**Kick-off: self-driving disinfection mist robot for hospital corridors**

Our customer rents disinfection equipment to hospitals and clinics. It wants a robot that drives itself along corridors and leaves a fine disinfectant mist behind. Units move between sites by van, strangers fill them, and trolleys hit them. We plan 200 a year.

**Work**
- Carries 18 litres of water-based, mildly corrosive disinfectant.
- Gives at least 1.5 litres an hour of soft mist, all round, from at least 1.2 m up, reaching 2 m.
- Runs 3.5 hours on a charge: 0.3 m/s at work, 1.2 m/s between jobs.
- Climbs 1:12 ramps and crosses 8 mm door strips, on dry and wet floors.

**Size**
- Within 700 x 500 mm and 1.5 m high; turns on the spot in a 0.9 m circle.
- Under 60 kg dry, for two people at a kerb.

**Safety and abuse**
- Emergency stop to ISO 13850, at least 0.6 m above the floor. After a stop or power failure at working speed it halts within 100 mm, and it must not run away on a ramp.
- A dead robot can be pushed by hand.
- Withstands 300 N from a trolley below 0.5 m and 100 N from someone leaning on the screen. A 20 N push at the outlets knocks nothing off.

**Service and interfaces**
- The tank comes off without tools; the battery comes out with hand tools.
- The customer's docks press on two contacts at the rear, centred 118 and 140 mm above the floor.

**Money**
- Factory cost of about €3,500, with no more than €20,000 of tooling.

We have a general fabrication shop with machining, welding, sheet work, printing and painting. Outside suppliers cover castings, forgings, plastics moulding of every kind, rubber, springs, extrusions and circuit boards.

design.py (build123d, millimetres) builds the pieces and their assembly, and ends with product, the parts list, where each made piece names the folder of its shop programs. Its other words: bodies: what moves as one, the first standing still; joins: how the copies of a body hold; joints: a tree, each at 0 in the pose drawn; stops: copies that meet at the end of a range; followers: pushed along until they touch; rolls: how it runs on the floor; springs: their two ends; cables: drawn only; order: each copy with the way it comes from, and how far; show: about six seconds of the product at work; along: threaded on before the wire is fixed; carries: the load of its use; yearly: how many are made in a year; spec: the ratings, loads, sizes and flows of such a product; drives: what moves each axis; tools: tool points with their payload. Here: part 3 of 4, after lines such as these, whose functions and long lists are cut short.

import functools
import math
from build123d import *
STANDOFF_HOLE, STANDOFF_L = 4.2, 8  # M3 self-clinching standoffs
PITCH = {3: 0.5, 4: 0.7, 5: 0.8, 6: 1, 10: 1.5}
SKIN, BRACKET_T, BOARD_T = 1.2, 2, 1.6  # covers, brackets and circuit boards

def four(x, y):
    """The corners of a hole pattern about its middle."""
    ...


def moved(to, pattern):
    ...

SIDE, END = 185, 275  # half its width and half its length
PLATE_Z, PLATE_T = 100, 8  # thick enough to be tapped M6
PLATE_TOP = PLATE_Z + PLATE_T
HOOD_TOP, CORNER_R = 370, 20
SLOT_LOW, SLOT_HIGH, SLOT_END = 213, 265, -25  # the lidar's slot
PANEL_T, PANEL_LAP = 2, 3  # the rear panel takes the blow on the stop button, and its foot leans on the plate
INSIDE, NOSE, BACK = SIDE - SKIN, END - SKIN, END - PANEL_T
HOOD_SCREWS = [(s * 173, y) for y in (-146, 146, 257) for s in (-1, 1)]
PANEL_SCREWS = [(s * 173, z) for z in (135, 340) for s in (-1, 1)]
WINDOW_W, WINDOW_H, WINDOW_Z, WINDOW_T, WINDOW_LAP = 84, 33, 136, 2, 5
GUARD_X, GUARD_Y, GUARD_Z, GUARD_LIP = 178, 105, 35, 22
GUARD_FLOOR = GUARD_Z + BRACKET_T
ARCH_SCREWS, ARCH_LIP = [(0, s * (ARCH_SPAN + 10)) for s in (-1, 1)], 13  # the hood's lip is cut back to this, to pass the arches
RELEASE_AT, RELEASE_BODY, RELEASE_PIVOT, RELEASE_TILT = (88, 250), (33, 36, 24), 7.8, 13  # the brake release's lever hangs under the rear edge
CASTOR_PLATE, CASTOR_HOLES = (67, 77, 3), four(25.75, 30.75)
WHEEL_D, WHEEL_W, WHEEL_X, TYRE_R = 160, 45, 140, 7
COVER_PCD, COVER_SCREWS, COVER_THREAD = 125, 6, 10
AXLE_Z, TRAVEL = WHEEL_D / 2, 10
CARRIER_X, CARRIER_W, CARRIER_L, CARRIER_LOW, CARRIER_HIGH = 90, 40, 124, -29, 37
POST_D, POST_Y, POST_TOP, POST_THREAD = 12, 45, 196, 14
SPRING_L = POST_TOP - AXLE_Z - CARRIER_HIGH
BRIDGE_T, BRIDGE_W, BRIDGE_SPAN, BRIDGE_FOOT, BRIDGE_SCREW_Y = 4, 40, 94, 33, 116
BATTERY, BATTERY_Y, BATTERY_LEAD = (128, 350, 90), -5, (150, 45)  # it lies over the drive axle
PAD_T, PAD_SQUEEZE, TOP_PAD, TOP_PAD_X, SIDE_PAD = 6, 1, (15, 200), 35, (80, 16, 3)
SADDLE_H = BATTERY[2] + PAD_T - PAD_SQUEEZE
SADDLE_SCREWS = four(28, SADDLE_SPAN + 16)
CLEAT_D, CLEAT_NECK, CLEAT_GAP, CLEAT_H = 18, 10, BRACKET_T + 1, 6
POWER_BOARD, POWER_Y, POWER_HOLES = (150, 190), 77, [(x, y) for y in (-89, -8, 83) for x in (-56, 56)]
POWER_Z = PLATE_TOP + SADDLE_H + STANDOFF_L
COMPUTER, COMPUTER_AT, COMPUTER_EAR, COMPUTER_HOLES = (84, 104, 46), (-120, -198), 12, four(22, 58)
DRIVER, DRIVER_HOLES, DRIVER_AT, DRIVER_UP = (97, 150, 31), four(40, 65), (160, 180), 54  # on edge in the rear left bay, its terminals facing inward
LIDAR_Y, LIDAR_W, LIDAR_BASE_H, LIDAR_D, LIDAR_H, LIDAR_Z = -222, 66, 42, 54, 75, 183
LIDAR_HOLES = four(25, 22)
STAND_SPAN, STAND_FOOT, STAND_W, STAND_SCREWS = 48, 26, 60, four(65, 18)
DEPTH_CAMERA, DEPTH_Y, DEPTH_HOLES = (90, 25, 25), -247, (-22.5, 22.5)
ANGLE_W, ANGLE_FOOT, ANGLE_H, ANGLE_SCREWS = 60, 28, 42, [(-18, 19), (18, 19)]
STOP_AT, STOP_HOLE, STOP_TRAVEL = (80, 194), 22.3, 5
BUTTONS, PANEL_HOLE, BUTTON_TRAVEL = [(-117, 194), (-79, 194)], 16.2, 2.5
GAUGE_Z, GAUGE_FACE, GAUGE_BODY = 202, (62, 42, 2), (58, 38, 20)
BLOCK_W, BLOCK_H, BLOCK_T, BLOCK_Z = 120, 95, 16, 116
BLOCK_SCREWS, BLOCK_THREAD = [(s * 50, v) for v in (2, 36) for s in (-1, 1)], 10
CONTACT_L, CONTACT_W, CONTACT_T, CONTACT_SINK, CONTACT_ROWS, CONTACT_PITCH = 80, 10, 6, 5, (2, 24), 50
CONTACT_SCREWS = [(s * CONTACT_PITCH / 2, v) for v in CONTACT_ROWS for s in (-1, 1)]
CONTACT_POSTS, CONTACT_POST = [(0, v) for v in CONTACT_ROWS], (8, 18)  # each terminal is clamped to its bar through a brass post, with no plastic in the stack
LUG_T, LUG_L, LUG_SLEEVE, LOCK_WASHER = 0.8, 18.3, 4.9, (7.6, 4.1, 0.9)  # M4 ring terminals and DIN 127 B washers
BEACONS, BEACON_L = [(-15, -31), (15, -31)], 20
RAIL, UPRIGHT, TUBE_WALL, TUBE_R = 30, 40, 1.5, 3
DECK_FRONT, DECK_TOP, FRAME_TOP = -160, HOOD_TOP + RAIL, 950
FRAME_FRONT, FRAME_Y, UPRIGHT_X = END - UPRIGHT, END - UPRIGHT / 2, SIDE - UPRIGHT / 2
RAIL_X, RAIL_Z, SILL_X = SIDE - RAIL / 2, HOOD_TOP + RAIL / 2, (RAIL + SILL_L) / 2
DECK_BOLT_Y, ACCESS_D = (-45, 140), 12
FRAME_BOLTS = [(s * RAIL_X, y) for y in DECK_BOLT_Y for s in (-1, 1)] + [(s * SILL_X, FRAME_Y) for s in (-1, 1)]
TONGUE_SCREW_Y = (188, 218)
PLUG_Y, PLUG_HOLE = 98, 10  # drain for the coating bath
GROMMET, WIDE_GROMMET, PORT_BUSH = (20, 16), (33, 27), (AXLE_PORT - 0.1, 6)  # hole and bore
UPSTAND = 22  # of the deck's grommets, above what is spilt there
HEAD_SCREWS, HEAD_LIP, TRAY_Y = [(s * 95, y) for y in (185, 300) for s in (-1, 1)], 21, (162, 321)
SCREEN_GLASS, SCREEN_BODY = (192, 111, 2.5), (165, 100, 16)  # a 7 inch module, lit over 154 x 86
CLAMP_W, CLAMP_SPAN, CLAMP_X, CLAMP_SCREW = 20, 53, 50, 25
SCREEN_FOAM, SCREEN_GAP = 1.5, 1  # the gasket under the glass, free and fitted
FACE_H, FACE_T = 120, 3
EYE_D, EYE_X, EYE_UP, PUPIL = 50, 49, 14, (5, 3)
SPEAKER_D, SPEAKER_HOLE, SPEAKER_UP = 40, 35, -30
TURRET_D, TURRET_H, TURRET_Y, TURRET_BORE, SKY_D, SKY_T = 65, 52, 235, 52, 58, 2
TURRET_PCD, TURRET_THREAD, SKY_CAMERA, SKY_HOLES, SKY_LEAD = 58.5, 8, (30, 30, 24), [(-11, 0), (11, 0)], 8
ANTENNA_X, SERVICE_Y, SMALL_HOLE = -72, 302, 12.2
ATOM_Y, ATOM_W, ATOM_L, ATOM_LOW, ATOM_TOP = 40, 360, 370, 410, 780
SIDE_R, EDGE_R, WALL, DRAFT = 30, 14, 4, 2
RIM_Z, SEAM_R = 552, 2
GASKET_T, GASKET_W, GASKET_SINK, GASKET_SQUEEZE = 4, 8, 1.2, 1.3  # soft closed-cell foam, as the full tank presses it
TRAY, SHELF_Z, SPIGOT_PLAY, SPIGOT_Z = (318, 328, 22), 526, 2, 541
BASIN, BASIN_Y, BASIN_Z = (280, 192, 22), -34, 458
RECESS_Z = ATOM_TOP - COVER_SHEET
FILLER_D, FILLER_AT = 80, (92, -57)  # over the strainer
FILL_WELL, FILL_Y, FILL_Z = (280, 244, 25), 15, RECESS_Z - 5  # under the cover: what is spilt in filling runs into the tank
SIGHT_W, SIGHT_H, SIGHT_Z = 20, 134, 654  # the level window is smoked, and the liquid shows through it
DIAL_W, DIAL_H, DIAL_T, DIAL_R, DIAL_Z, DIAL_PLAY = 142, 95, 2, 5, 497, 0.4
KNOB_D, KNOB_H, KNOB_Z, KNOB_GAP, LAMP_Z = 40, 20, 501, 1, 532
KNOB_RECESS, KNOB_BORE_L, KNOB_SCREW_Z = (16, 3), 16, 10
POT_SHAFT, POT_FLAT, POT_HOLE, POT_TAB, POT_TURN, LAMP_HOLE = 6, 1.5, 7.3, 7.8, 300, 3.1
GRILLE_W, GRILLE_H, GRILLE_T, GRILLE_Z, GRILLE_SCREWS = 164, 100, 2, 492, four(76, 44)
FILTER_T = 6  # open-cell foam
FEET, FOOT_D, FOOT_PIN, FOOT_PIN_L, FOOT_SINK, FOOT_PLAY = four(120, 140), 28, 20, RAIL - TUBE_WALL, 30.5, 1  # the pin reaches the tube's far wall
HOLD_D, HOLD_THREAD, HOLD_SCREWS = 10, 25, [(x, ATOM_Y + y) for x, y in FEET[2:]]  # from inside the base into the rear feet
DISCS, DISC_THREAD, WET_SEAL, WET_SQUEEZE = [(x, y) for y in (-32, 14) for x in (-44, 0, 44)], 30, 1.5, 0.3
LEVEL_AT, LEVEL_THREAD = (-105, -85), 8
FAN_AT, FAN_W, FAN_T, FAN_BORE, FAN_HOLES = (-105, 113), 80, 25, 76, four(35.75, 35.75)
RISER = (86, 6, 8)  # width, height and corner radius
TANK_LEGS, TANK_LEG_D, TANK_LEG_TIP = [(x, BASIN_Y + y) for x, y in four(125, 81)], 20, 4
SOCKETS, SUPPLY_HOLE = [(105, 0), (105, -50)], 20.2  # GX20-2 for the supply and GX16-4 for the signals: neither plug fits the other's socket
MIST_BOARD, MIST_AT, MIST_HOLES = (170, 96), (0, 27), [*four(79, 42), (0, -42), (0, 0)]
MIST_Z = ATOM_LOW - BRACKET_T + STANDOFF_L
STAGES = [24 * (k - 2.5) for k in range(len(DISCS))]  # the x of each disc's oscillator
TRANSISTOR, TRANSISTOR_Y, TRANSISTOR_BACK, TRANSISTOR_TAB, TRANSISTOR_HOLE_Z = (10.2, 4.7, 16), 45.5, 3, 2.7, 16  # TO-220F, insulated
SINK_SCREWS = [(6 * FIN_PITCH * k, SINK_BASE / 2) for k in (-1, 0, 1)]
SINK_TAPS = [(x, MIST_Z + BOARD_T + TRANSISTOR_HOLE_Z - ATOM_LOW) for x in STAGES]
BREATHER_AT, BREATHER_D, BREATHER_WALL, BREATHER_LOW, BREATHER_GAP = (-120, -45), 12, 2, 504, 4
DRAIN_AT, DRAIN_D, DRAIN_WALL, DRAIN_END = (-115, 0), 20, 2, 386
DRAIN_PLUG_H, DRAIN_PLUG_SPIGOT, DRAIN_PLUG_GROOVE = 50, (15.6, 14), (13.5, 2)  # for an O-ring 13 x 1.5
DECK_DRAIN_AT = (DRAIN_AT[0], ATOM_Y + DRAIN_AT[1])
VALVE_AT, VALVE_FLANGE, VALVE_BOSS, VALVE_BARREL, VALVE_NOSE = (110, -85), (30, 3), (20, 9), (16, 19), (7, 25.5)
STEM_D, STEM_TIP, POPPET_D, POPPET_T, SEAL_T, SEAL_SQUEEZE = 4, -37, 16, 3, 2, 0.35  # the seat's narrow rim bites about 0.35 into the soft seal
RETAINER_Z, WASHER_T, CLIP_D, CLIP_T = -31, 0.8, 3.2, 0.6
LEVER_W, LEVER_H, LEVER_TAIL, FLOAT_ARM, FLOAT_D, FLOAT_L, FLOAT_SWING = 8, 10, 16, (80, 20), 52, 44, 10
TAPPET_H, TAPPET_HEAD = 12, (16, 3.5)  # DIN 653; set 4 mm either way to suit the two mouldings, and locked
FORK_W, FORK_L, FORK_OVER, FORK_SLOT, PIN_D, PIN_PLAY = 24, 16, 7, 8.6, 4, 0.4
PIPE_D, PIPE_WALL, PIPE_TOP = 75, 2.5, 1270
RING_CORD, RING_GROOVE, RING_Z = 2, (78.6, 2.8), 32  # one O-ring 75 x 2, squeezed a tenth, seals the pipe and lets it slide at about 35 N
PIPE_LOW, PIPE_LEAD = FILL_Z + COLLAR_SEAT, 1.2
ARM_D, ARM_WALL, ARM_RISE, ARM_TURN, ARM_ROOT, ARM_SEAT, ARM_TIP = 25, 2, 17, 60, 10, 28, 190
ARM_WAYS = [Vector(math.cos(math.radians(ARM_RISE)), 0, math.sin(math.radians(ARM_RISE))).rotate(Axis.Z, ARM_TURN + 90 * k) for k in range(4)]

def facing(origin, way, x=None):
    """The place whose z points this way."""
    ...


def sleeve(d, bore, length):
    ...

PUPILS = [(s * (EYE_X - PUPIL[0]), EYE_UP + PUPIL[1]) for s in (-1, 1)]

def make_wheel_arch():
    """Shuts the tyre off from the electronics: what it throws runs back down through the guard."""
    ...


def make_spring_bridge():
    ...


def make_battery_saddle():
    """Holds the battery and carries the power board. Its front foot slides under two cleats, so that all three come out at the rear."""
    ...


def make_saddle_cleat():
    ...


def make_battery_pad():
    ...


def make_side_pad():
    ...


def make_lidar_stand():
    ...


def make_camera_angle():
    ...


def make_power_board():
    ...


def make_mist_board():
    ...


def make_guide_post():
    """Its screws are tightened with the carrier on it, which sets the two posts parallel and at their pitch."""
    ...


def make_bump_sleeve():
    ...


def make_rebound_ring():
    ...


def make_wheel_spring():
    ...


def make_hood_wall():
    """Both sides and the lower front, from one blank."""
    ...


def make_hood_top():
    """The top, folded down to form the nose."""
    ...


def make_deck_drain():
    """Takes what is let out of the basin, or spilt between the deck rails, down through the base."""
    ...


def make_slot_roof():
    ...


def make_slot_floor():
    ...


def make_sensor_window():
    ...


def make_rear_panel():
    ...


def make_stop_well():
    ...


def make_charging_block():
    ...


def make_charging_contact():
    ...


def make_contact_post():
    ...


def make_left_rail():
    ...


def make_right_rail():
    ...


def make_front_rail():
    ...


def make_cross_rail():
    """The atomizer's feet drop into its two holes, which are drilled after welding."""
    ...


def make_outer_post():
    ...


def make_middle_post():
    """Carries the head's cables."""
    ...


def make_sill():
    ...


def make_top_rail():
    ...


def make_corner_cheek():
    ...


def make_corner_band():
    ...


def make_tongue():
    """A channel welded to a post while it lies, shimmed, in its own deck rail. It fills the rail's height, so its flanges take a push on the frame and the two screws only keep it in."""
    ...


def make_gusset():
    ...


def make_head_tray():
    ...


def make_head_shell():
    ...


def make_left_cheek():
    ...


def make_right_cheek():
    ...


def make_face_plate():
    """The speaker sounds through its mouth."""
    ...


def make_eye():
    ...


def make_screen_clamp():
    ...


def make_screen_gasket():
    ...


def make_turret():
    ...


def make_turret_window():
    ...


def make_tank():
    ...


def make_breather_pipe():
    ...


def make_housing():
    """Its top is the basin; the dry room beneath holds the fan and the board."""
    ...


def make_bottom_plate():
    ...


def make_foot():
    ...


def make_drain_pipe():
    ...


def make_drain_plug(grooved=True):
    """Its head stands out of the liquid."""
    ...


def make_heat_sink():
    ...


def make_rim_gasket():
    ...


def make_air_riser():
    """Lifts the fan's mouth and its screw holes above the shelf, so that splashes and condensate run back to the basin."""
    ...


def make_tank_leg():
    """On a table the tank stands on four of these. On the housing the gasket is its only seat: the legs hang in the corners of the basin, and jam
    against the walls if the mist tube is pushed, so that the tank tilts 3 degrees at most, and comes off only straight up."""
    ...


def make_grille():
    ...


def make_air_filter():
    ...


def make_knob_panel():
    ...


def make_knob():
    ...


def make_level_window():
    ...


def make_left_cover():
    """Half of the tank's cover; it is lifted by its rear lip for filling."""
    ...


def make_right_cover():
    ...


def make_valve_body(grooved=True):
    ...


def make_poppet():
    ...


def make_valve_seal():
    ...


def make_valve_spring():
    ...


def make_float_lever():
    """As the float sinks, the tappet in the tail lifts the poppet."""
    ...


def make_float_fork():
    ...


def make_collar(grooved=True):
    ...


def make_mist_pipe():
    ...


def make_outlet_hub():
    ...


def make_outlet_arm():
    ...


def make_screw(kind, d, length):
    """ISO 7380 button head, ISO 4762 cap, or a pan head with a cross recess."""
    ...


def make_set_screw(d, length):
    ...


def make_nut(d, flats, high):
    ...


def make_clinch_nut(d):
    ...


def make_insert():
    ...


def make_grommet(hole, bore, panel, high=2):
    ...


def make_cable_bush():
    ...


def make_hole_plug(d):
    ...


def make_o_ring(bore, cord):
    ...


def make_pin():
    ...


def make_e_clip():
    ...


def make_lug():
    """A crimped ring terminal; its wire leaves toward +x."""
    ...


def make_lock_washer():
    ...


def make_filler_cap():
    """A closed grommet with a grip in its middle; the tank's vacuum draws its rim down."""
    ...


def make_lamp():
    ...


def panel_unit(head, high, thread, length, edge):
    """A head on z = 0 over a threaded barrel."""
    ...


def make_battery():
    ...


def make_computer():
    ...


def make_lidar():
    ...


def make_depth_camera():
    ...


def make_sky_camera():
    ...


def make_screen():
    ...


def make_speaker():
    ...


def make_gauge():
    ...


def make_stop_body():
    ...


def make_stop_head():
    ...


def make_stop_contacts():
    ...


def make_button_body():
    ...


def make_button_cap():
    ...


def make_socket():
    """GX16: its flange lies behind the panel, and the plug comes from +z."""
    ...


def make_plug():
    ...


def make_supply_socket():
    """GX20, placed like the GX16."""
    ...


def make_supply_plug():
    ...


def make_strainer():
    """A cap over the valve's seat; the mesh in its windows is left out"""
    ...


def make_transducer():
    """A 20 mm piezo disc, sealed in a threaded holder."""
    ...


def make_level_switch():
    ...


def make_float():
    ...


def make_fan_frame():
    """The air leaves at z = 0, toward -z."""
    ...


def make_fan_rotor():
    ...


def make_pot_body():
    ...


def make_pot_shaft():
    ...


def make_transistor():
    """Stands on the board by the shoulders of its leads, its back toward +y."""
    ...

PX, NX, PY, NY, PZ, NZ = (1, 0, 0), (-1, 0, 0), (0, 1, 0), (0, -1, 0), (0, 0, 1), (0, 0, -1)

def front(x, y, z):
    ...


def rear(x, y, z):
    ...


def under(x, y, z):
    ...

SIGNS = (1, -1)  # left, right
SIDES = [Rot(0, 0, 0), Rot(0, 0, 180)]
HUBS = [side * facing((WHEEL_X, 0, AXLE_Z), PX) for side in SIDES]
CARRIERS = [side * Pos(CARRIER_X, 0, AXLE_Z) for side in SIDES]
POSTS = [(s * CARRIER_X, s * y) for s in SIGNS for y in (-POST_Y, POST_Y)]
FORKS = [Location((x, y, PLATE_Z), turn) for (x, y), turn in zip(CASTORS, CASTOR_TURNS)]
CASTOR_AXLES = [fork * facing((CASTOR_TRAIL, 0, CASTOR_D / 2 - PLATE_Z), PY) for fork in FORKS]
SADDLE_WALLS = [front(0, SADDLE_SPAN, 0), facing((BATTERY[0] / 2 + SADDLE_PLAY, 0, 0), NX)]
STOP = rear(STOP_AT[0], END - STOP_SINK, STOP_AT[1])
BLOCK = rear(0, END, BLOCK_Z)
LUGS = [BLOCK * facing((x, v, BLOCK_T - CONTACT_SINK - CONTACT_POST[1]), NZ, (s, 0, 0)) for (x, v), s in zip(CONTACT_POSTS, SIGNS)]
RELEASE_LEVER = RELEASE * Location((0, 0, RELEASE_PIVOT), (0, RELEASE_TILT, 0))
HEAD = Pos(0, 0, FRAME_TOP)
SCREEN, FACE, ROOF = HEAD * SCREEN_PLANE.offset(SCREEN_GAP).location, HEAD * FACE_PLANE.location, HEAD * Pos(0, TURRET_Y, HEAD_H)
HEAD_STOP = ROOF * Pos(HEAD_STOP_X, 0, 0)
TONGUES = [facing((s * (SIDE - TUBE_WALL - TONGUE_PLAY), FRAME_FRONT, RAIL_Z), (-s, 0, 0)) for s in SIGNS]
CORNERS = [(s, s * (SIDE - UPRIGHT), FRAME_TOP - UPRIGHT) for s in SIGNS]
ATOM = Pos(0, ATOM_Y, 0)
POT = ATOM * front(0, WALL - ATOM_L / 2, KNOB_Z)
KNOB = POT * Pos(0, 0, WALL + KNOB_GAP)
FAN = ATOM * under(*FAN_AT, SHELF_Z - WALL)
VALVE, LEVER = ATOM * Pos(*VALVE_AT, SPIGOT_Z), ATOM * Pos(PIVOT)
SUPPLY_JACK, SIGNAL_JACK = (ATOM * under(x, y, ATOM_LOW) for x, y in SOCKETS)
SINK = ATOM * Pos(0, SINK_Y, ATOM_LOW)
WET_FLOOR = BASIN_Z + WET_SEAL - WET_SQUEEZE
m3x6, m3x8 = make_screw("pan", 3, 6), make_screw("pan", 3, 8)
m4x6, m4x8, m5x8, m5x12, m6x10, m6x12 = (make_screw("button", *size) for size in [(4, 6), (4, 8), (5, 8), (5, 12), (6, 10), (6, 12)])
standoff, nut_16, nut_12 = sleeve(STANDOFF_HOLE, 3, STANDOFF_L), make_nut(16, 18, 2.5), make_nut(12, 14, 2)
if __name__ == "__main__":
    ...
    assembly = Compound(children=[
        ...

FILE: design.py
        *[Pos(x, y, GUARD_FLOOR) * make_guide_post() for x, y in POSTS],  # Guide post
        *[under(x, y, GUARD_Z) * m6x12 for x, y in POSTS],  # Lower post screw
        *[Pos(x, y, GUARD_FLOOR) * make_rebound_ring() for x, y in POSTS],  # Rebound ring
        *[Pos(x, y, AXLE_Z + CARRIER_HIGH) * make_bump_sleeve() for x, y in POSTS],  # Bump sleeve
        *[Pos(x, y, AXLE_Z + CARRIER_HIGH) * make_wheel_spring() for x, y in POSTS],  # Wheel spring
        *[Pos(s * CARRIER_X, 0, PLATE_TOP) * make_spring_bridge() for s in SIGNS],  # Spring bridge
        *[Pos(x, y, POST_TOP + BRIDGE_T) * m6x12 for x, y in POSTS],  # Upper post screw
        *[Pos(x, y, PLATE_TOP + BRIDGE_T) * m6x12 for x, y in four(CARRIER_X, BRIDGE_SCREW_Y)],  # Bridge screw
        *[side * Pos(WHEEL_X, 0, PLATE_TOP) * make_wheel_arch() for side in SIDES],  # Wheel arch
        *[side * Pos(WHEEL_X + x, y, PLATE_TOP + SKIN) * m4x8 for side in SIDES for x, y in ARCH_SCREWS],  # Arch screw

        Pos(0, BATTERY_Y, PLATE_TOP) * make_battery(),  # Battery-1
        *[Pos(s * TOP_PAD_X, BATTERY_Y, PLATE_TOP + SADDLE_H - PAD_T) * make_battery_pad() for s in SIGNS],  # Battery pad
        *[Pos(0, BATTERY_Y, PLATE_TOP + SADDLE_H - 15) * side * place * make_side_pad() for side in SIDES for place in SADDLE_WALLS],  # Side pad
        Pos(0, BATTERY_Y, PLATE_TOP) * make_battery_saddle(),  # Battery saddle-1
        *[Pos(x, BATTERY_Y + y, PLATE_TOP + BRACKET_T) * m5x8 for x, y in SADDLE_SCREWS[2:]],  # Saddle screw
        *[Pos(x, BATTERY_Y + y, PLATE_TOP) * make_saddle_cleat() for x, y in SADDLE_SCREWS[:2]],  # Saddle cleat
        *[Pos(x, BATTERY_Y + y, PLATE_TOP + CLEAT_H) * m5x12 for x, y in SADDLE_SCREWS[:2]],  # Cleat screw
        *[Pos(x, POWER_Y + y, POWER_Z - STANDOFF_L) * standoff for x, y in POWER_HOLES],  # Power standoff
        Pos(0, POWER_Y, POWER_Z) * make_power_board(),  # Power board-1
        *[Pos(x, POWER_Y + y, POWER_Z + BOARD_T) * m3x6 for x, y in POWER_HOLES],  # Power board screw
        Pos(*COMPUTER_AT, PLATE_TOP) * make_computer(),  # Computer-1
        *[Pos(x, y, PLATE_TOP + BRACKET_T) * m4x8 for x, y in moved(COMPUTER_AT, COMPUTER_HOLES)],  # Computer screw
        Pos(0, DEPTH_Y, PLATE_TOP) * make_camera_angle(),  # Camera angle-1
        *[Pos(x, DEPTH_Y + y, PLATE_TOP + BRACKET_T) * m4x8 for x, y in ANGLE_SCREWS],  # Angle screw
        front(0, DEPTH_Y, WINDOW_Z) * make_depth_camera(),  # Depth camera-1
        *[rear(x, DEPTH_Y + BRACKET_T, WINDOW_Z) * m3x6 for x in DEPTH_HOLES],  # Depth camera screw
        Pos(0, LIDAR_Y, PLATE_TOP) * make_lidar_stand(),  # Lidar stand-1
        *[Pos(x, LIDAR_Y + y, PLATE_TOP + BRACKET_T) * m4x8 for x, y in STAND_SCREWS],  # Stand screw
        Pos(0, LIDAR_Y, LIDAR_Z) * make_lidar(),  # Lidar-1
        *[under(x, LIDAR_Y + y, LIDAR_Z - BRACKET_T) * m3x6 for x, y in LIDAR_HOLES],  # Lidar screw

        Pos(0, 0, 0) * make_hood_wall(),  # Hood wall-1
        Pos(0, 0, HOOD_TOP) * make_hood_top(),  # Hood top-1
        Pos(*DECK_DRAIN_AT, HOOD_TOP - SKIN) * make_deck_drain(),  # Deck drain-1
        Pos(0, 0, SLOT_HIGH) * make_slot_roof(),  # Slot roof-1
        Pos(0, 0, SLOT_LOW) * make_slot_floor(),  # Slot floor-1
        front(0, -END, WINDOW_Z) * make_sensor_window(),  # Sensor window-1
        *[Pos(x, y, PLATE_TOP + SKIN) * make_clinch_nut(5) for x, y in HOOD_SCREWS],  # Hood nut
        *[under(x, y, PLATE_Z) * m5x12 for x, y in HOOD_SCREWS],  # Hood screw
        *[front(x, BACK - SKIN, z) * make_clinch_nut(4) for x, z in PANEL_SCREWS],  # Panel nut
        *[under(x, y, HOOD_TOP - SKIN) * make_clinch_nut(6) for x, y in FRAME_BOLTS],  # Frame nut
        Pos(0, FRAME_Y, HOOD_TOP) * make_grommet(*GROMMET, SKIN),  # Post grommet-1
        *[ATOM * Pos(x, y, HOOD_TOP) * make_grommet(*WIDE_GROMMET, SKIN, UPSTAND) for x, y in SOCKETS],  # Deck grommet

        Pos(0, END, 0) * make_rear_panel(),  # Rear panel-1
        *[rear(x, END, z) * m4x6 for x, z in PANEL_SCREWS],  # Panel screw
        STOP * make_stop_well(),  # Stop well-1
        *[place * make_stop_body() for place in (STOP, HEAD_STOP)],  # Stop button body
        *[place * make_stop_head() for place in (STOP, HEAD_STOP)],  # Stop button head
        *[place * Pos(0, 0, -t - 6) * sleeve(29, 22, 6) for place, t in ((STOP, PANEL_T), (HEAD_STOP, SKIN))],  # Stop button nut
        *[place * make_stop_contacts() for place in (STOP, HEAD_STOP)],  # Stop button contacts
        *[rear(x, END, z) * make_button_body() for x, z in BUTTONS],  # Push button
        *[rear(x, END, z) * make_button_cap() for x, z in BUTTONS],  # Push button cap
        *[front(x, BACK, z) * nut_16 for x, z in BUTTONS],  # Push button nut
        rear(0, END, GAUGE_Z) * make_gauge(),  # Battery gauge-1
        BLOCK * make_charging_block(),  # Charging block-1
        *[BLOCK * under(x, v, -PANEL_T) * make_screw("button", 4, 10) for x, v in BLOCK_SCREWS],  # Block screw
        *[BLOCK * Pos(0, v, BLOCK_T - CONTACT_SINK) * make_charging_contact() for v in CONTACT_ROWS],  # Charging contact
        *[BLOCK * under(x, v, 0) * make_screw("button", 4, 16) for x, v in CONTACT_SCREWS],  # Contact screw
        *[BLOCK * under(x, v, BLOCK_T - CONTACT_SINK) * make_contact_post() for x, v in CONTACT_POSTS],  # Contact post
        *[place * make_lug() for place in LUGS],  # Contact terminal
        *[place * Pos(0, 0, LUG_T) * make_lock_washer() for place in LUGS],  # Terminal washer
        *[place * Pos(0, 0, LUG_T + LOCK_WASHER[2]) * make_screw("button", 4, 25) for place in LUGS],  # Terminal screw
        *[BLOCK * Pos(x, v, BLOCK_T) * panel_unit(14, 1, 12, BEACON_L, 0.6) for x, v in BEACONS],  # Dock sensor
        *[BLOCK * under(x, v, 0) * nut_12 for x, v in BEACONS],  # Dock sensor nut

        Pos(RAIL_X, 0, RAIL_Z) * make_left_rail(),  # Left rail-1
        Pos(-RAIL_X, 0, RAIL_Z) * make_right_rail(),  # Right rail-1
        Pos(0, DECK_FRONT + RAIL / 2, RAIL_Z) * make_front_rail(),  # Front rail-1
        *[ATOM * Pos(0, y, RAIL_Z) * make_cross_rail() for _, y in FEET[1:3]],  # Cross rail
        facing((-SIDE, PLUG_Y, RAIL_Z), NX) * make_hole_plug(PLUG_HOLE),  # Hole plug-1
        *[Pos(s * UPRIGHT_X, FRAME_Y, HOOD_TOP) * make_outer_post() for s in SIGNS],  # Outer post
        Pos(0, FRAME_Y, HOOD_TOP) * make_middle_post(),  # Middle post-1
        *[Pos(s * SILL_X, FRAME_Y, RAIL_Z) * make_sill() for s in SIGNS],  # Sill
        Pos(0, FRAME_Y, FRAME_TOP - UPRIGHT / 2) * make_top_rail(),  # Top rail-1

        *[facing((x, y - (1 - s) * TUBE_WALL / 2, z), (0, -s, 0), (s, 0, 0)) * make_corner_cheek() for s, x, z in CORNERS for y in (FRAME_FRONT + TUBE_WALL, END)],  # Corner cheek
        *[facing((x, FRAME_Y, z), (0, -s, 0), (s, 0, 0)) * make_corner_band() for s, x, z in CORNERS],  # Corner band
        *[place * make_tongue() for place in TONGUES],  # Tongue
        *[place * Pos(y - FRAME_FRONT, 0, BRACKET_T) * make_clinch_nut(4) for place in TONGUES for y in TONGUE_SCREW_Y],  # Tongue nut
        *[facing((s * (SIDE - TUBE_R - TUBE_WALL / 2), FRAME_FRONT, DECK_TOP), PX) * make_gusset() for s in SIGNS],  # Gusset
        *[facing((s * SIDE, y, RAIL_Z), (s, 0, 0)) * m4x6 for s in SIGNS for y in TONGUE_SCREW_Y],  # Tongue screw
        *[Pos(x, y, HOOD_TOP + TUBE_WALL) * make_screw("button", 6, 8) for x, y in FRAME_BOLTS],  # Frame screw
        *[Pos(x, y, DECK_TOP) * make_hole_plug(ACCESS_D) for x, y in FRAME_BOLTS],  # Access plug

        HEAD * make_head_tray(),  # Head tray-1
        HEAD * Pos(0, FRAME_Y, BRACKET_T) * make_cable_bush(),  # Cable bush-1
        HEAD * under(0, SERVICE_Y, 0) * panel_unit(15, 9, 12, 14, 1),  # Service socket-1
        HEAD * Pos(0, SERVICE_Y, BRACKET_T) * nut_12,  # Service nut-1
        HEAD * make_head_shell(),  # Head shell-1
        HEAD * make_left_cheek(),  # Left cheek-1
        HEAD * make_right_cheek(),  # Right cheek-1
        *[HEAD * Pos(x, y, BRACKET_T + SKIN) * make_clinch_nut(4) for x, y in HEAD_SCREWS],  # Head nut
        *[HEAD * under(x, y, 0) * m4x6 for x, y in HEAD_SCREWS],  # Head screw
        FACE * make_face_plate(),  # Face plate-1
        *[FACE * Location((s * EYE_X, EYE_UP, 0), math.degrees(math.atan2(PUPIL[1], -s * PUPIL[0]))) * make_eye() for s in SIGNS],  # Eye
        *[FACE * Pos(x, y, FACE_T) * panel_unit(18, 2, 16, 20, 1.2) for x, y in PUPILS],  # Eye lamp
        *[FACE * under(x, y, -SKIN) * nut_16 for x, y in PUPILS],  # Eye lamp nut
        FACE * Pos(0, SPEAKER_UP, -SKIN) * make_speaker(),  # Speaker-1
        SCREEN * Pos(0, 0, -SCREEN_GAP) * make_screen_gasket(),  # Screen gasket-1
        SCREEN * make_screen(),  # Screen-1
        *[SCREEN * Pos(s * CLAMP_X, 0, 0) * make_screen_clamp() for s in SIGNS],  # Screen clamp
        *[SCREEN * under(x, y, -SCREEN_BODY[2] - BRACKET_T) * m3x6 for x, y in four(CLAMP_X, CLAMP_SCREW)],  # Screen screw
        ROOF * make_sky_camera(),  # Ceiling camera-1
        *[ROOF * under(x, y, -SKIN) * m3x6 for x, y in SKY_HOLES],  # Ceiling camera screw
        ROOF * make_turret(),  # Turret-1
        *[ROOF * place * under(0, 0, -SKIN) * m3x6 for place in PolarLocations(TURRET_PCD / 2, 3, start_angle=90)],  # Turret screw
        ROOF * Pos(0, 0, TURRET_H - SKY_T) * make_turret_window(),  # Turret window-1
        ROOF * Pos(ANTENNA_X, 0, 0) * panel_unit(22, 14, 12, 10, 5),  # Antenna-1
        ROOF * under(ANTENNA_X, 0, -SKIN) * nut_12,  # Antenna nut-1

        ATOM * make_housing(),  # Housing-1
        *[ATOM * under(x, y, ATOM_LOW) * make_insert() for x, y in FEET],  # Foot insert
        *[ATOM * Pos(x, y, BASIN_Z) * sleeve(38, DISC_THREAD, WET_SEAL) for x, y in DISCS],  # Transducer seal
        *[ATOM * Pos(x, y, WET_FLOOR) * make_transducer() for x, y in DISCS],  # Transducer
        *[ATOM * under(x, y, BASIN_Z - WALL) * make_nut(DISC_THREAD, 36, 5) for x, y in DISCS],  # Transducer nut
        ATOM * Pos(*LEVEL_AT, BASIN_Z) * sleeve(16, LEVEL_THREAD, WET_SEAL),  # Level switch seal-1
        ATOM * Pos(*LEVEL_AT, WET_FLOOR) * make_level_switch(),  # Level switch-1
        ATOM * under(*LEVEL_AT, BASIN_Z - WALL) * make_nut(LEVEL_THREAD, 13, 4),  # Level switch nut-1
        ATOM * Pos(*DRAIN_AT, DRAIN_END) * make_drain_pipe(),  # Drain pipe-1
        ATOM * Pos(*DRAIN_AT, BASIN_Z) * make_drain_plug(),  # Drain plug-1
        ATOM * Pos(*DRAIN_AT, BASIN_Z - DRAIN_PLUG_SPIGOT[1] / 2) * make_o_ring(13, 1.5),  # Drain seal-1
        ATOM * Pos(*FAN_AT, SHELF_Z) * make_air_riser(),  # Air riser-1
        FAN * make_fan_frame(),  # Fan frame-1
        FAN * make_fan_rotor(),  # Fan rotor-1
        *[FAN * under(x, y, -WALL - RISER[1]) * make_screw("button", 4, 40) for x, y in FAN_HOLES],  # Fan screw
        *[FAN * Pos(x, y, FAN_T) * make_nut(4, 7, 5) for x, y in FAN_HOLES],  # Fan nut
        ATOM * rear(0, ATOM_L / 2, GRILLE_Z) * make_grille(),  # Grille-1
        ATOM * rear(0, ATOM_L / 2 - FILTER_T, GRILLE_Z) * make_air_filter(),  # Air filter-1
        *[ATOM * rear(x, ATOM_L / 2, GRILLE_Z + v) * make_insert() for x, v in GRILLE_SCREWS],  # Grille insert
        *[ATOM * rear(x, ATOM_L / 2 + GRILLE_T, GRILLE_Z + v) * m4x6 for x, v in GRILLE_SCREWS],  # Grille screw
        ATOM * front(0, DIAL_T - ATOM_L / 2, DIAL_Z) * make_knob_panel(),  # Knob panel-1
        POT * make_pot_body(),  # Potentiometer-1
        POT * make_pot_shaft(),  # Potentiometer shaft-1
        POT * Pos(0, 0, WALL) * make_nut(7, 10, 2),  # Potentiometer nut-1
        KNOB * make_knob(),  # Knob-1
        KNOB * front(0, -POT_FLAT - 16, KNOB_SCREW_Z) * make_set_screw(4, 16),  # Knob screw-1
        POT * Pos(0, LAMP_Z - KNOB_Z, -1) * make_lamp(),  # Mist lamp-1
        LEVER * make_float_fork(),  # Float fork-1
        LEVER * make_float_lever(),  # Float lever-1
        LEVER * facing((-FORK_W / 2, 0, 0), PX) * make_pin(),  # Lever pin-1
        LEVER * facing((FORK_W / 2 + PIN_PLAY, 0, 0), PX, NZ) * make_e_clip(),  # Pin clip-1
        LEVER * facing((-LEVER_W / 2, *FLOAT_ARM), NX) * make_float(),  # Float-1
        LEVER * facing((LEVER_W / 2, *FLOAT_ARM), PX) * make_screw("button", 4, 16),  # Float screw-1
        LEVER * Pos(0, -LEVER_TAIL, LEVER_H / 2 + TAPPET_H - TAPPET_HEAD[1]) * panel_unit(*TAPPET_HEAD, 4, 20, 0.4),  # Tappet-1
        LEVER * Pos(0, -LEVER_TAIL, LEVER_H / 2) * make_nut(4, 7, 3.2),  # Tappet nut-1
        ATOM * Pos(0, 0, RIM_Z - GASKET_SINK) * make_rim_gasket(),  # Rim gasket-1
        ATOM * Pos(0, 0, ATOM_LOW) * make_bottom_plate(),  # Bottom plate-1
        *[ATOM * Pos(MIST_AT) * Pos(x, y, MIST_Z - STANDOFF_L) * standoff for x, y in MIST_HOLES],  # Mist standoff
        SINK * make_heat_sink(),  # Heat sink-1
        *[SINK * under(x, y, -BRACKET_T) * m3x8 for x, y in SINK_SCREWS],  # Sink screw
        ATOM * Pos(*MIST_AT, MIST_Z) * make_mist_board(),  # Mist board-1
        *[ATOM * Pos(MIST_AT) * Pos(x, y, MIST_Z + BOARD_T) * m3x6 for x, y in MIST_HOLES],  # Mist board screw
        *[ATOM * Pos(MIST_AT) * Pos(x, TRANSISTOR_Y, MIST_Z + BOARD_T) * make_transistor() for x in STAGES],  # Transistor
        *[SINK * front(x, -TRANSISTOR_TAB, z) * m3x8 for x, z in SINK_TAPS],  # Transistor screw
        SUPPLY_JACK * make_supply_socket(),  # Supply socket-1
        SUPPLY_JACK * Pos(0, 0, BRACKET_T) * make_nut(20, 23, 2),  # Supply nut-1
        SUPPLY_JACK * make_supply_plug(),  # Supply plug-1
        SIGNAL_JACK * make_socket(),  # Atomizer socket-1
        SIGNAL_JACK * Pos(0, 0, BRACKET_T) * make_nut(16, 18, 2),  # Socket nut-1
        SIGNAL_JACK * make_plug(),  # Atomizer plug-1
        *[ATOM * Pos(x, y, DECK_TOP) * make_foot() for x, y in FEET],  # Foot
        *[ATOM * under(x, y, DECK_TOP - FOOT_PIN_L + FOOT_SINK) * make_screw("button", 4, 12) for x, y in FEET],  # Foot screw
        *[under(x, y, HOOD_TOP - SKIN) * make_screw("button", HOLD_D, 25) for x, y in HOLD_SCREWS],  # Atomizer screw

        ATOM * make_tank(),  # Tank-1
        ATOM * front(0, WALL - ATOM_L / 2, SIGHT_Z) * make_level_window(),  # Level window-1
        *[ATOM * Pos(x, y, SPIGOT_Z) * make_tank_leg() for x, y in TANK_LEGS],  # Tank leg
        ATOM * Pos(*BREATHER_AT, BREATHER_LOW) * make_breather_pipe(),  # Breather pipe-1
        ATOM * Pos(*FILLER_AT, FILL_Z) * make_filler_cap(),  # Filler cap-1
        VALVE * make_valve_body(),  # Valve body-1
        VALVE * make_poppet(),  # Poppet-1
        VALVE * Pos(0, 0, VALVE_BOSS[1] - SEAL_SQUEEZE) * make_valve_seal(),  # Valve seal-1
        VALVE * Pos(0, 0, RETAINER_Z) * make_valve_spring(),  # Valve spring-1
        VALVE * Pos(0, 0, RETAINER_Z - WASHER_T) * sleeve(9, 4.3, WASHER_T),  # Spring washer-1
        VALVE * Pos(0, 0, RETAINER_Z - WASHER_T - CLIP_T) * make_e_clip(),  # Poppet clip-1
        VALVE * Pos(0, 0, WALL) * make_strainer(),  # Strainer-1
        ATOM * Pos(0, 0, FILL_Z) * make_collar(),  # Collar-1
        ATOM * Pos(0, 0, FILL_Z + RING_Z) * make_o_ring(PIPE_D, RING_CORD),  # Pipe seal-1
        ATOM * Pos(0, 0, RECESS_Z) * make_left_cover(),  # Left cover-1
        ATOM * Pos(0, 0, RECESS_Z) * make_right_cover(),  # Right cover-1
        ATOM * Pos(0, 0, PIPE_LOW) * make_mist_pipe(),  # Mist pipe-1
        ATOM * Pos(0, 0, PIPE_TOP) * make_outlet_hub(),  # Outlet hub-1
        *[ATOM * Plane((0, 0, PIPE_TOP + ARM_ROOT), z_dir=way).location * Pos(0, 0, ARM_SEAT) * make_outlet_arm() for way in ARM_WAYS],  # Outlet arm
    ])


# The product

WHITE, BLACK = "white paint", "black paint"
STEEL, SHEET, LIGHT, LIGHT_SHEET = "mild steel S235", "steel DC01", "aluminium 6061-T6", "aluminium 5052-H32"
MADE = {
    (LIGHT_SHEET, BLACK): ["Chassis plate"],
    (SHEET, BLACK): ["Wheel guard"],
    (STEEL, "zinc steel"): ["Spring bridge", "Axle cap"],
    (SHEET, WHITE): ["Hood wall", "Hood top", "Slot roof", "Slot floor", "Rear panel", "Corner cheek", "Corner band", "Gusset", "Head tray", "Head shell", "Left cheek", "Right cheek", "Tongue"],
    (STEEL, WHITE): ["Left rail", "Right rail", "Front rail", "Cross rail", "Outer post", "Middle post", "Sill", "Top rail", "Stop well"],
    ("stainless steel 304", WHITE): ["Deck drain"],
    (LIGHT_SHEET, "aluminium"): ["Battery saddle", "Driver mount", "Lidar stand", "Camera angle", "Wheel arch", "Bottom plate"],
    ("galvanised steel DX51D", "zinc steel"): ["Screen clamp"],
    (LIGHT, "aluminium"): ["Carrier", "Saddle cleat", "Knob"],
    ("aluminium 6063-T6", "black anodised aluminium"): ["Heat sink"],
    (LIGHT, "black anodised aluminium"): ["Hub shell", "Hub cover"],
    (LIGHT, WHITE): ["Turret"],
    ("steel C45", "zinc steel"): ["Axle"],
    ("hardened shaft steel", "chrome"): ["Guide post"],
    ("spring steel", "zinc steel"): ["Wheel spring"],
    ("stainless steel 316", "stainless steel"): ["Poppet", "Valve spring"],
    ("brass C260", "brass"): ["Charging contact"],
    ("brass C360", "brass"): ["Contact post"],
    ("rubber NR", "black rubber"): ["Tyre", "Rebound ring", "Bump sleeve"],
    ("silicone", "white rubber"): ["Valve seal"],
    ("foam", "white foam"): ["Rim gasket"],
    ("foam", "black foam"): ["Battery pad", "Side pad", "Screen gasket", "Air filter"],
    ("acrylic", "black plastic"): ["Sensor window", "Knob panel", "Eye"],
    ("acrylic", "#6cb4e0 plastic"): ["Face plate"],
    ("acrylic", "clear"): ["Turret window"],
    ("acetal (POM)", "white plastic"): ["Charging block", "Foot"],
    ("PP", "white plastic"): ["Housing", "Air riser", "Drain pipe", "Drain plug", "Tank", "Tank leg", "Breather pipe", "Valve body", "Float fork", "Float lever", "Collar"],
    ("PP", "#23262b plastic"): ["Level window"],
    ("ABS", "white plastic"): ["Grille"],
    ("ABS", "#1d1f22 plastic"): ["Left cover", "Right cover"],
    ("PVC", "white plastic"): ["Mist pipe", "Outlet hub", "Outlet arm"],
    ("FR4", "green plastic"): ["Power board", "Mist board"],
}
# The screws of castors, guard, hub motors, suspension, frame and knob are set with medium threadlocker, which the joins leave out
STANDARD = {
    "ISO7045 M3x6": ["Power board screw", "Depth camera screw", "Lidar screw", "Screen screw", "Ceiling camera screw", "Turret screw", "Mist board screw"],
    "ISO7045 M3x8": ["Sink screw", "Transistor screw"],
    "ISO7380 M4x6": ["Panel screw", "Tongue screw", "Head screw", "Grille screw"],
    "ISO7380 M4x8": ["Driver screw", "Mount screw", "Computer screw", "Angle screw", "Stand screw", "Arch screw"],
    "ISO7380 M4x10": ["Block screw"],
    "ISO7380 M4x12": ["Cover screw", "Foot screw"],
    "ISO7380 M4x16": ["Contact screw", "Float screw"],
    "ISO7380 M4x25": ["Terminal screw"],
    "ISO7380 M4x40": ["Fan screw"],
    "ISO7380 M5x8": ["Guard screw", "Saddle screw"],
    "ISO7380 M5x12": ["Cleat screw", "Hood screw"],
    "ISO7380 M6x8": ["Frame screw"],
    "ISO7380 M6x10": ["Castor screw"],
    "ISO7380 M6x12": ["Bridge screw", "Lower post screw", "Upper post screw"],
    "ISO7380 M10x25": ["Atomizer screw"],
    "ISO4762 M6x20": ["Cap screw"],
    "ISO4026 M4x16": ["Knob screw"],
    "ISO4032 M4": ["Tappet nut"],
    "ISO10511 M4": ["Fan nut"],
    "CLINCH M4": ["Panel nut", "Tongue nut", "Head nut"],
    "CLINCH M5": ["Hood nut"],
    "CLINCH M6": ["Frame nut"],
    "STANDOFF M3x8": ["Power standoff", "Mist standoff"],
    "INSERT M4x4": ["Foot insert", "Grille insert"],
    "ISO7089 M4": ["Spring washer"],
    "DIN6799 3.2": ["Poppet clip", "Pin clip"],
    "BEARING 6002": ["Shell bearing inner", "Shell bearing outer"],
    "BEARING 6003": ["Cover bearing inner", "Cover bearing outer"],
    "LED 3": ["Mist lamp"],
}
STAINLESS = ["Panel screw", "Head screw", "Grille screw", "Foot screw", "Contact screw", "Fan screw", "Fan nut", "Float screw", "Pin clip", "Spring washer", "Poppet clip",
             "Tongue screw", "Mist board screw", "Mist standoff", "Tappet nut", "Sink screw", "Transistor screw", "Terminal screw"]


def unit(name, material, finish, grams, threads=()):
    return {"bought": name, "material": material, "finish": finish, "grams": grams, **({"threads": threads} if threads else {})}


def thread(d, pitch, start, end, male=False, at=((0, 0),)):
    return [{"male": male, "d": d, "pitch": pitch, "from": [x, y, start], "to": [x, y, end]} for x, y in at]


CASTOR = "swivel castor, top plate 77 x 67 for M6, 75 x 25 rubber, 60 kg"
MOTOR = "frameless outer-rotor brushless motor 116 x 22, 24 V 100 W, 27 slots, 30 poles, with Hall sensors"
STOP_BUTTON = "emergency stop button 22 mm, 30 mm head, twist release, 2 NC"
TOGGLE = "toggle switch M12, on-off, 4PST, 15 A 30 V DC"
PUSH_BUTTON = "panel push button 16 mm, momentary, flush, 3 A"
POTENTIOMETER = "rotary potentiometer 16 mm, 10k linear, D shaft 20, M7"
AXIAL_FAN = "axial fan with brushless motor, 80 x 80 x 25, 24 V 2 W, 64 m3/h"
UNITS = {
    "Castor plate": unit(CASTOR, "steel", "blackened steel", 153),
    "Castor fork": unit(CASTOR, "steel", "blackened steel", 194),
    "Castor hub": unit(CASTOR, "PP", "light grey plastic", 32),
    "Castor tread": unit(CASTOR, "rubber", "#2a2a2c plastic", 58),
    "Stator core": unit(MOTOR, "steel", "steel", 620),
    "Stator winding": unit(MOTOR, "copper", "copper", 240),
    "Hall sensor head": unit(MOTOR, "FR4", "green plastic", 5),
    "Magnet ring": unit(MOTOR, "steel", "nickel", 340),
    "Encoder ring": unit("magnetic encoder ring 54 x 42 x 2, 1024 lines and a 30-pole commutation track, with its reader", "ferrite", "black plastic", 7),
    "Stator key": unit("parallel key DIN6885 A 6 x 6 x 14", "steel", "steel", 3.6),
    "Bush": unit("linear ball bush 12 x 21 x 30, standard, 410 N", "bearing steel", "ground steel", 32),
    "Motor driver": unit("two-axis hub servo driver, 24 to 48 V, 2 x 15 A, CAN", "aluminium", "black paint", 430, thread(4, PITCH[4], 0, 8, at=DRIVER_HOLES)),
    "Battery": unit("LiFePO4 battery 25.6 V 30 Ah with protection board (BMS) and thermistor", "ABS", "blue plastic", 6500),
    "Computer": unit("fanless navigation computer, 12 V 15 W, with inertial sensor, CAN, USB and mounting ears", "aluminium", "black paint", 600),
    "Lidar": unit("2D time-of-flight lidar, 20 m, 5 V 2 W", "PC", "black plastic", 190, thread(3, PITCH[3], 0, 6, at=LIDAR_HOLES)),
    "Depth camera": unit("USB depth camera, 5 V 2 W", "aluminium", "dark grey paint", 72, thread(3, PITCH[3], 0, 6, at=[(x, 0) for x in DEPTH_HOLES])),
    "Post grommet": unit("rubber grommet for a 20 mm hole, 16 bore", "rubber", "black rubber", 1.5),
    "Plate grommet": unit("rubber grommet for a 20 mm hole in 8 mm plate, 16 bore", "rubber", "black rubber", 2.5),
    "Cable bush": unit("flanged PVC cable bush for a 20 mm hole, 16 bore, 45 long", "PVC", "black plastic", 7),
    "Lead bush": unit("PVC cable sleeve for a 7 mm hole, 6 bore, 8 long", "PVC", "white plastic", 0.1),
    "Deck grommet": unit("rubber grommet with a 22 mm upstand, for a 33 mm hole, 27 bore", "rubber", "black rubber", 14),
    "Hole plug": unit("hole plug 10 mm, flat head 13", "PA6", "black plastic", 0.4),
    "Access plug": unit("hole plug 12 mm, flat head 15", "PA6", "white plastic", 0.5),
    "Stop button body": unit(STOP_BUTTON, "PA6", "light grey plastic", 14, thread(22, 1.5, -13, -0.5, True)),
    "Stop button head": unit(STOP_BUTTON, "PA6", "red plastic", 9),
    "Stop button nut": unit("fixing ring M22 x 1.5", "PA6", "grey plastic", 4, thread(22, 1.5, 0, 6)),
    "Stop button contacts": unit(STOP_BUTTON, "PA6", "grey plastic", 28),
    "Brake release": unit(TOGGLE, "brass", "black plastic", 52, thread(12, 1, 0.5, 12, True)),
    "Brake release lever": unit(TOGGLE, "brass", "chrome", 5.5),
    "Brake release nut": unit("panel nut M12 x 1", "brass", "nickel", 1, thread(12, 1, 0, 2)),
    "Push button": unit(PUSH_BUTTON, "stainless steel", "stainless steel", 11, thread(16, 1, -15, 0, True)),
    "Push button cap": unit(PUSH_BUTTON, "stainless steel", "blackened steel", 2),
    "Push button nut": unit("panel nut M16 x 1", "brass", "nickel", 1.6, thread(16, 1, 0, 2.5)),
    "Battery gauge": unit("snap-in battery gauge with LCD, 10 to 100 V", "ABS", "black plastic", 24),
    "Contact terminal": unit("insulated M4 ring terminal, crimped on 2.5 mm2", "copper", "tin", 0.83),
    "Terminal washer": unit("spring lock washer M4, DIN 127 B, 4.1 x 7.6 x 0.9", "steel", "zinc steel", 0.19),
    "Dock sensor": unit("infrared receiver for the dock's beam, M12 barrel, 5 V", "PC", "black plastic", 3, thread(12, 1, -BEACON_L, 0, True)),
    "Dock sensor nut": unit("panel nut M12 x 1", "brass", "nickel", 1, thread(12, 1, 0, 2)),
    "Service socket": unit("M12 panel socket with cap, 4 pins, for service", "brass", "black plastic", 14, thread(12, 1, -14, 0, True)),
    "Service nut": unit("panel nut M12 x 1", "brass", "nickel", 1, thread(12, 1, 0, 2)),
    "Antenna": unit("Wi-Fi puck antenna, M12 stud", "ABS", "black plastic", 12, thread(12, 1, -10, 0, True)),
    "Antenna nut": unit("panel nut M12 x 1", "brass", "nickel", 1, thread(12, 1, 0, 2)),
    "Eye lamp": unit("panel indicator lamp 16 mm, LED, 12 V DC", "PC", "white plastic", 8, thread(16, 1, -20, 0, True)),
    "Eye lamp nut": unit("panel nut M16 x 1", "brass", "nickel", 1.6, thread(16, 1, 0, 2.5)),
    "Speaker": unit("flat loudspeaker, 40 mm, 8 ohm 1 W", "steel", "black plastic", 9),
    "Screen": unit("7 inch touch screen, 1024 x 600, with controller, audio amplifier, Wi-Fi and USB hub, 12 V 6 W", "glass", "#101216 plastic", 330, thread(3, PITCH[3], -SCREEN_BODY[2], 6 - SCREEN_BODY[2], at=four(CLAMP_X, CLAMP_SCREW))),
    "Ceiling camera": unit("USB camera module with wide lens, 5 V 1 W", "aluminium", "black plastic", 35, thread(3, PITCH[3], 0, 6, at=SKY_HOLES)),
    "Transducer": unit("ultrasonic mist transducer, 20 mm disc, 1.7 MHz, 20 W, in an M30 holder", "PVDF", "white plastic", 22, thread(DISC_THREAD, 1.5, -18, 0, True)),
    "Transducer seal": unit("flat FKM sealing ring 30 x 38 x 1.5", "rubber FKM", "black rubber", 1.2),
    "Transducer nut": unit("plastic lock nut M30 x 1.5", "PA6", "white plastic", 2.5, thread(DISC_THREAD, 1.5, 0, 5)),
    "Level switch": unit("reed float switch with two floats, PP, M8, 0.5 A, switching at 22 and 46 mm of liquid", "PP", "white plastic", 12, thread(LEVEL_THREAD, 1.25, -14, 0, True)),
    "Level switch seal": unit("flat FKM sealing ring 8 x 16 x 1.5", "rubber FKM", "black rubber", 0.4),
    "Level switch nut": unit("plastic nut M8", "PA6", "white plastic", 0.5, thread(LEVEL_THREAD, 1.25, 0, 4)),
    "Fan frame": unit(AXIAL_FAN, "PBT", "black plastic", 43.5),
    "Fan rotor": unit(AXIAL_FAN, "PBT", "black plastic", 30),
    "Potentiometer": unit(POTENTIOMETER, "steel", "zinc steel", 6.5, thread(7, 0.75, 1, 7, True)),
    "Potentiometer shaft": unit(POTENTIOMETER, "aluminium", "aluminium", 1.6),
    "Potentiometer nut": unit("panel nut M7 x 0.75", "brass", "nickel", 0.8, thread(7, 0.75, 0, 2)),
    "Float": unit("foamed PP float 52 x 44, 0.55 g/cm3, tapped M4", "PP", "white plastic", 50, thread(4, PITCH[4], 0, 10)),
    "Lever pin": unit("stainless A4 clevis pin, 4 mm, grooved for an E-clip", "stainless steel 316", "stainless steel", 3.1),
    "Tappet": unit("stainless A4 knurled thumb screw DIN653 M4x20", "stainless steel 316", "stainless steel", 7.3, thread(4, PITCH[4], -20, 0, True)),
    "Strainer": unit("snap-on PP strainer cap for an 18 mm spigot, 0.1 mm mesh", "PP", "white plastic", 0.7),
    "Pipe seal": {"bought": "ORING 75x2", "material": "rubber EPDM", "finish": "black rubber"},
    "Drain seal": {"bought": "ORING 13x1.5", "material": "rubber EPDM", "finish": "black rubber"},
    "Filler cap": unit("closed silicone grommet with a grip, for an 80 mm hole in a 4 mm wall", "silicone", "white rubber", 36),
    "Transistor": unit("NPN power transistor MJF15030, 150 V 8 A 30 MHz, insulated TO-220F, dissipating 5.8 W", "epoxy", "black plastic", 2),
    "Supply socket": unit("GX20-2 panel socket, 2 pins, 10 A", "zinc", "nickel", 19, thread(20, 1, 0, 13, True)),
    "Supply nut": unit("thin panel nut M20 x 1", "brass", "nickel", 2.4, thread(20, 1, 0, 2)),
    "Supply plug": unit("GX20-2 cable plug, 2 contacts, 10 A", "zinc", "nickel", 40, thread(20, 1, 4.5, 13)),
    "Atomizer socket": unit("GX aviation connector, 16 mm panel socket, 4 pins, 125 V, 5 A", "zinc", "nickel", 8, thread(16, 1, 0, 11.5, True)),
    "Socket nut": unit("thin panel nut M16 x 1", "brass", "nickel", 1.3, thread(16, 1, 0, 2)),
    "Atomizer plug": unit("GX aviation plug GX16-4, 4 contacts, 7 mm cable, 200 V, 5 A", "zinc", "nickel", 23, thread(16, 1, 4.5, 11.5)),
}


def each(name, last=1, first=1):
    return [f"{name}-{k}" for k in range(first, last + 1)]


def nth(k, *names):
    return [f"{name}-{k}" for name in names]


def put(copies, way=None, travel=0):
    """A step of assembly: the copies come from this way, or along a path of several moves."""
    step = {"put": [copies] if isinstance(copies, str) else copies}
    if isinstance(way, list):
        return {**step, "path": [list(move) for move in way]}
    return {**step, "from": list(way), "travel": travel} if way else step


def group(name, *steps):
    return {"group": name, "steps": list(steps)}


def joined(kind, to, *copies):
    return [[copy, to, kind] for copy in copies]


def at(place, *point):
    return list((place * Pos(*point or (0, 0, 0))).position)


def axis(place):
    return list(place.z_axis.direction)


def hinge(name, on, moves, place, **more):
    return {"name": name, "type": "hinge", "on": on, "moves": moves, "at": at(place), "axis": axis(place), **more}


def slide(name, moves, place, reach, **more):
    return {"name": name, "type": "slide", "on": "frame", "moves": moves, "at": at(place), "axis": axis(place), "range": reach, **more}


HANDS = {1: "left", 2: "right"}
CORNER_NAMES = {1: "front right", 2: "front left", 3: "rear left", 4: "rear right"}
BODIES = {"frame": []}
JOINS, JOINTS, STOPS, SPRINGS, DRIVE_STEPS, CASTOR_STEPS = [], [], [], [], [], []
for k, hand in HANDS.items():
    out, inward, posts = (PX, NX, PX)[k - 1], (PX, NX, PX)[k], (2 * k - 1, 2 * k)
    carrier, axle, shell, cover = nth(k, "Carrier", "Axle", "Hub shell", "Hub cover")
    lower, upper, sleeves = each("Bush", 2 * k, 2 * k - 1), each("Bush", 2 * k + 4, 2 * k + 3), each("Bump sleeve", 2 * k, 2 * k - 1)
    cap_screws, cover_screws = each("Cap screw", 2 * k, 2 * k - 1), each("Cover screw", COVER_SCREWS * k, COVER_SCREWS * (k - 1) + 1)
    stator = nth(k, "Stator core", "Stator winding", "Hall sensor head")
    BODIES[f"{hand} carrier"] = [carrier, axle, *stator, *nth(k, "Stator key", "Lead bush", "Cover bearing inner", "Shell bearing inner", "Axle cap"), *lower, *upper, *sleeves, *cap_screws]
    BODIES[f"{hand} wheel"] = [shell, cover, *nth(k, "Tyre", "Magnet ring", "Encoder ring", "Cover bearing outer", "Shell bearing outer"), *cover_screws]
    JOINS += [*joined("glue", carrier, *lower, *upper), *joined("rests", carrier, *sleeves), *joined("press", axle, *nth(k, "Cover bearing inner", "Shell bearing inner")),
              *joined("glue", axle, *nth(k, "Stator core", "Lead bush")),
              *joined("glue", shell, *nth(k, "Tyre", "Magnet ring")), [f"Shell bearing outer-{k}", shell, "press"], [f"Cover bearing outer-{k}", cover, "press"], [f"Encoder ring-{k}", cover, "glue"]]
    JOINTS += [slide(f"{hand} suspension", f"{hand} carrier", CARRIERS[k - 1], [-TRAVEL, TRAVEL]),
               hinge(f"{hand} wheel", f"{hand} carrier", f"{hand} wheel", facing(at(HUBS[k - 1]), PX))]
    STOPS += [{"joint": f"{hand} suspension", "at": -TRAVEL, "between": [carrier, f"Rebound ring-{2 * k}"]},
              {"joint": f"{hand} suspension", "at": TRAVEL, "between": [sleeves[1], f"Spring bridge-{k}"]}]
    SPRINGS += [{"copy": f"Wheel spring-{n}", "from": [f"{hand} carrier", [*POSTS[n - 1], POST_TOP - SPRING_L]], "to": ["frame", [*POSTS[n - 1], POST_TOP]]} for n in posts]
    DRIVE_STEPS += [
        group(f"{hand} rotor", put(shell), put(f"Tyre-{k}", out, 50), put(f"Magnet ring-{k}", inward, 40)),
        group(f"{hand} cover", put(cover), put(f"Encoder ring-{k}", out, 10), put(nth(k, "Cover bearing inner", "Cover bearing outer"), out, 20)),
        group(f"{hand} motor", put(axle), put(nth(k, "Stator key", "Lead bush"), (0, out[0], 0), 10), put(stator, out, 45), put(nth(k, "Shell bearing inner", "Shell bearing outer"), out, 15),
              put(f"@{hand} cover", inward, 70), put(f"@{hand} rotor", out, 50), put(cover_screws, inward, 15)),
        group(f"{hand} drive", put(carrier), put(lower, NZ, 35), put(upper, PZ, 35), put(f"@{hand} motor", PZ, 50), put(f"Axle cap-{k}", PZ, 40), put(cap_screws, PZ, 45),
              put(each("Guide post", 2 * k, 2 * k - 1), PZ, 90), put(each("Rebound ring", 2 * k, 2 * k - 1), NZ, 10)),
        put(f"@{hand} drive", PZ, 190), put(each("Lower post screw", 2 * k, 2 * k - 1), NZ, 15)]
for k, corner in CORNER_NAMES.items():
    BODIES[f"{corner} fork"], BODIES[f"{corner} castor"] = nth(k, "Castor fork"), nth(k, "Castor hub", "Castor tread")
    JOINTS += [hinge(f"{corner} swivel", "frame", f"{corner} fork", FORKS[k - 1]), hinge(f"{corner} castor", f"{corner} fork", f"{corner} castor", CASTOR_AXLES[k - 1])]
    trail, screws = FORKS[k - 1].x_axis.direction, each("Castor screw", 4 * k, 4 * k - 3)
    over_wheel = screws.pop(max(range(4), key=lambda n: trail.dot(Vector(CASTOR_HOLES[n]))))
    CASTOR_STEPS += [put(nth(k, "Castor plate", "Castor fork", "Castor hub", "Castor tread"), NZ, 20), put(screws, NZ, PLATE_Z), put(over_wheel, [(0, 0, -10.3), trail * 50, (0, 0, -PLATE_Z)])]
BODIES.update({"knob": nth(1, "Knob", "Knob screw", "Potentiometer shaft"), "fan": ["Fan rotor-1"], "float": nth(1, "Float lever", "Float", "Float screw", "Tappet", "Tappet nut"),
               "poppet": nth(1, "Poppet", "Valve seal", "Spring washer", "Poppet clip"), "stop button": ["Stop button head-1"], "head stop button": ["Stop button head-2"], "power button": ["Push button cap-1"], "reset button": ["Push button cap-2"],
               "brake release": ["Brake release lever-1"]})
POPPET_LIFT = LEVER_TAIL * math.tan(math.radians(FLOAT_SWING)) + 1
JOINTS += [hinge("knob", "frame", "knob", KNOB * under(0, 0, 0), range=[-POT_TURN / 2, POT_TURN / 2], holds_by=nth(1, "Potentiometer", "Potentiometer shaft")),
           hinge("brake release", "frame", "brake release", RELEASE_LEVER * facing((0, 0, 0), NY), range=[0, 2 * RELEASE_TILT], holds_by=nth(1, "Brake release", "Brake release lever")),
           hinge("fan", "frame", "fan", FAN),
           hinge("float", "frame", "float", LEVER * facing((0, 0, 0), PX), range=[-FLOAT_SWING, FLOAT_SWING], holds_by="load"),
           slide("valve", "poppet", VALVE, [0, POPPET_LIFT]),
           slide("stop button", "stop button", STOP * under(0, 0, 0), [0, STOP_TRAVEL]),
           slide("head stop button", "head stop button", HEAD_STOP * under(0, 0, 0), [0, STOP_TRAVEL]),
           *[slide(name, name, front(x, END, z), [0, BUTTON_TRAVEL]) for name, (x, z) in zip(("power button", "reset button"), BUTTONS)]]
STOPS += [{"joint": "float", "at": s * FLOAT_SWING, "between": nth(1, "Float lever", "Float fork")} for s in SIGNS]
SPRINGS += [{"copy": "Valve spring-1", "from": ["poppet", at(VALVE, 0, 0, RETAINER_Z)], "to": ["frame", at(VALVE, 0, 0, -VALVE_BARREL[1])]}]
JOINS += [
    *joined("rests", "Wheel guard-1", *each("Rebound ring", 4)), *joined("press", "Battery saddle-1", *each("Power standoff", 6)), *joined("glue", "Battery saddle-1", *each("Battery pad", 2), *each("Side pad", 4)),
    *joined("weld", "Hood wall-1", *nth(1, "Hood top", "Slot roof", "Slot floor")), *joined("weld", "Slot roof-1", *nth(1, "Hood top", "Slot floor")), ["Sensor window-1", "Hood wall-1", "glue"],
    ["Deck drain-1", "Hood top-1", "weld"], ["Stop well-1", "Rear panel-1", "weld"],
    *joined("press", "Hood wall-1", *each("Hood nut", 6), *each("Panel nut", 4)), *joined("press", "Hood top-1", *each("Frame nut", 6)),
    *joined("snap", "Hood top-1", "Post grommet-1", *each("Deck grommet", 2)), ["Plate grommet-1", "Chassis plate-1", "snap"], ["Cable bush-1", "Head tray-1", "glue"], ["Hole plug-1", "Right rail-1", "snap"],
    *[[plug, tube, "snap"] for plug, tube in zip(each("Access plug", 6), [*nth(1, "Right rail", "Left rail") * 2, "Sill-2", "Sill-1"])],
    ["Battery gauge-1", "Rear panel-1", "snap"], *[[f"Tongue nut-{k}", f"Tongue-{(k + 1) // 2}", "press"] for k in range(1, 5)],

    *[[rail, side, "weld"] for rail in ("Front rail-1", *each("Cross rail", 2)) for side in nth(1, "Left rail", "Right rail")],
    *joined("weld", "Middle post-1", *each("Sill", 2), "Top rail-1"), *joined("weld", "Top rail-1", "Head tray-1", *each("Corner band", 2)),
    *[join for k in HANDS for join in joined("weld", f"Outer post-{k}", *nth(k, "Sill", "Corner band", "Tongue", "Gusset"))],
    *[join for k in HANDS for join in joined("weld", f"Corner band-{k}", *each("Corner cheek", 2 * k, 2 * k - 1))],
    *joined("weld", "Head shell-1", *nth(1, "Left cheek", "Right cheek")), *[[f"Head nut-{k}", "Left cheek-1" if k % 2 == 0 else "Right cheek-1", "press"] for k in range(1, 5)],
    *joined("glue", "Head shell-1", "Face plate-1", "Speaker-1", "Screen gasket-1", *each("Eye", 2)), ["Turret window-1", "Turret-1", "glue"],
    *joined("press", "Housing-1", *each("Foot insert", 4), *each("Grille insert", 4)),  # knurled inserts, melted into the wall
    ["Mist lamp-1", "Knob panel-1", "glue"], *joined("weld", "Housing-1", "Float fork-1", "Air riser-1", "Drain pipe-1"), ["Pin clip-1", "Lever pin-1", "snap"], ["Air filter-1", "Grille-1", "glue"],
    ["Drain plug-1", "Drain pipe-1", "rests"], ["Drain seal-1", "Drain plug-1", "press"],  # the O-ring grips it, and it pulls out by hand
    ["Rim gasket-1", "Housing-1", "rests"],  # tucked into its groove
    *joined("press", "Bottom plate-1", *each("Mist standoff", 6)), *joined("solder", "Mist board-1", *each("Transistor", 6)),
    *joined("rests", "Cross rail-1", *each("Foot", 2)),
    ["Tank-1", "Rim gasket-1", "rests"], *joined("weld", "Tank-1", *nth(1, "Level window", "Valve body", "Breather pipe", "Collar"), *each("Tank leg", 4)),
    ["Filler cap-1", "Tank-1", "snap"], *joined("rests", "Tank-1", *nth(1, "Left cover", "Right cover")),
    ["Valve seal-1", "Poppet-1", "glue"], ["Poppet clip-1", "Poppet-1", "snap"], ["Strainer-1", "Valve body-1", "snap"],
    ["Mist pipe-1", "Collar-1", "rests"], ["Pipe seal-1", "Mist pipe-1", "press"],  # the O-ring grips it, and it pulls out by hand
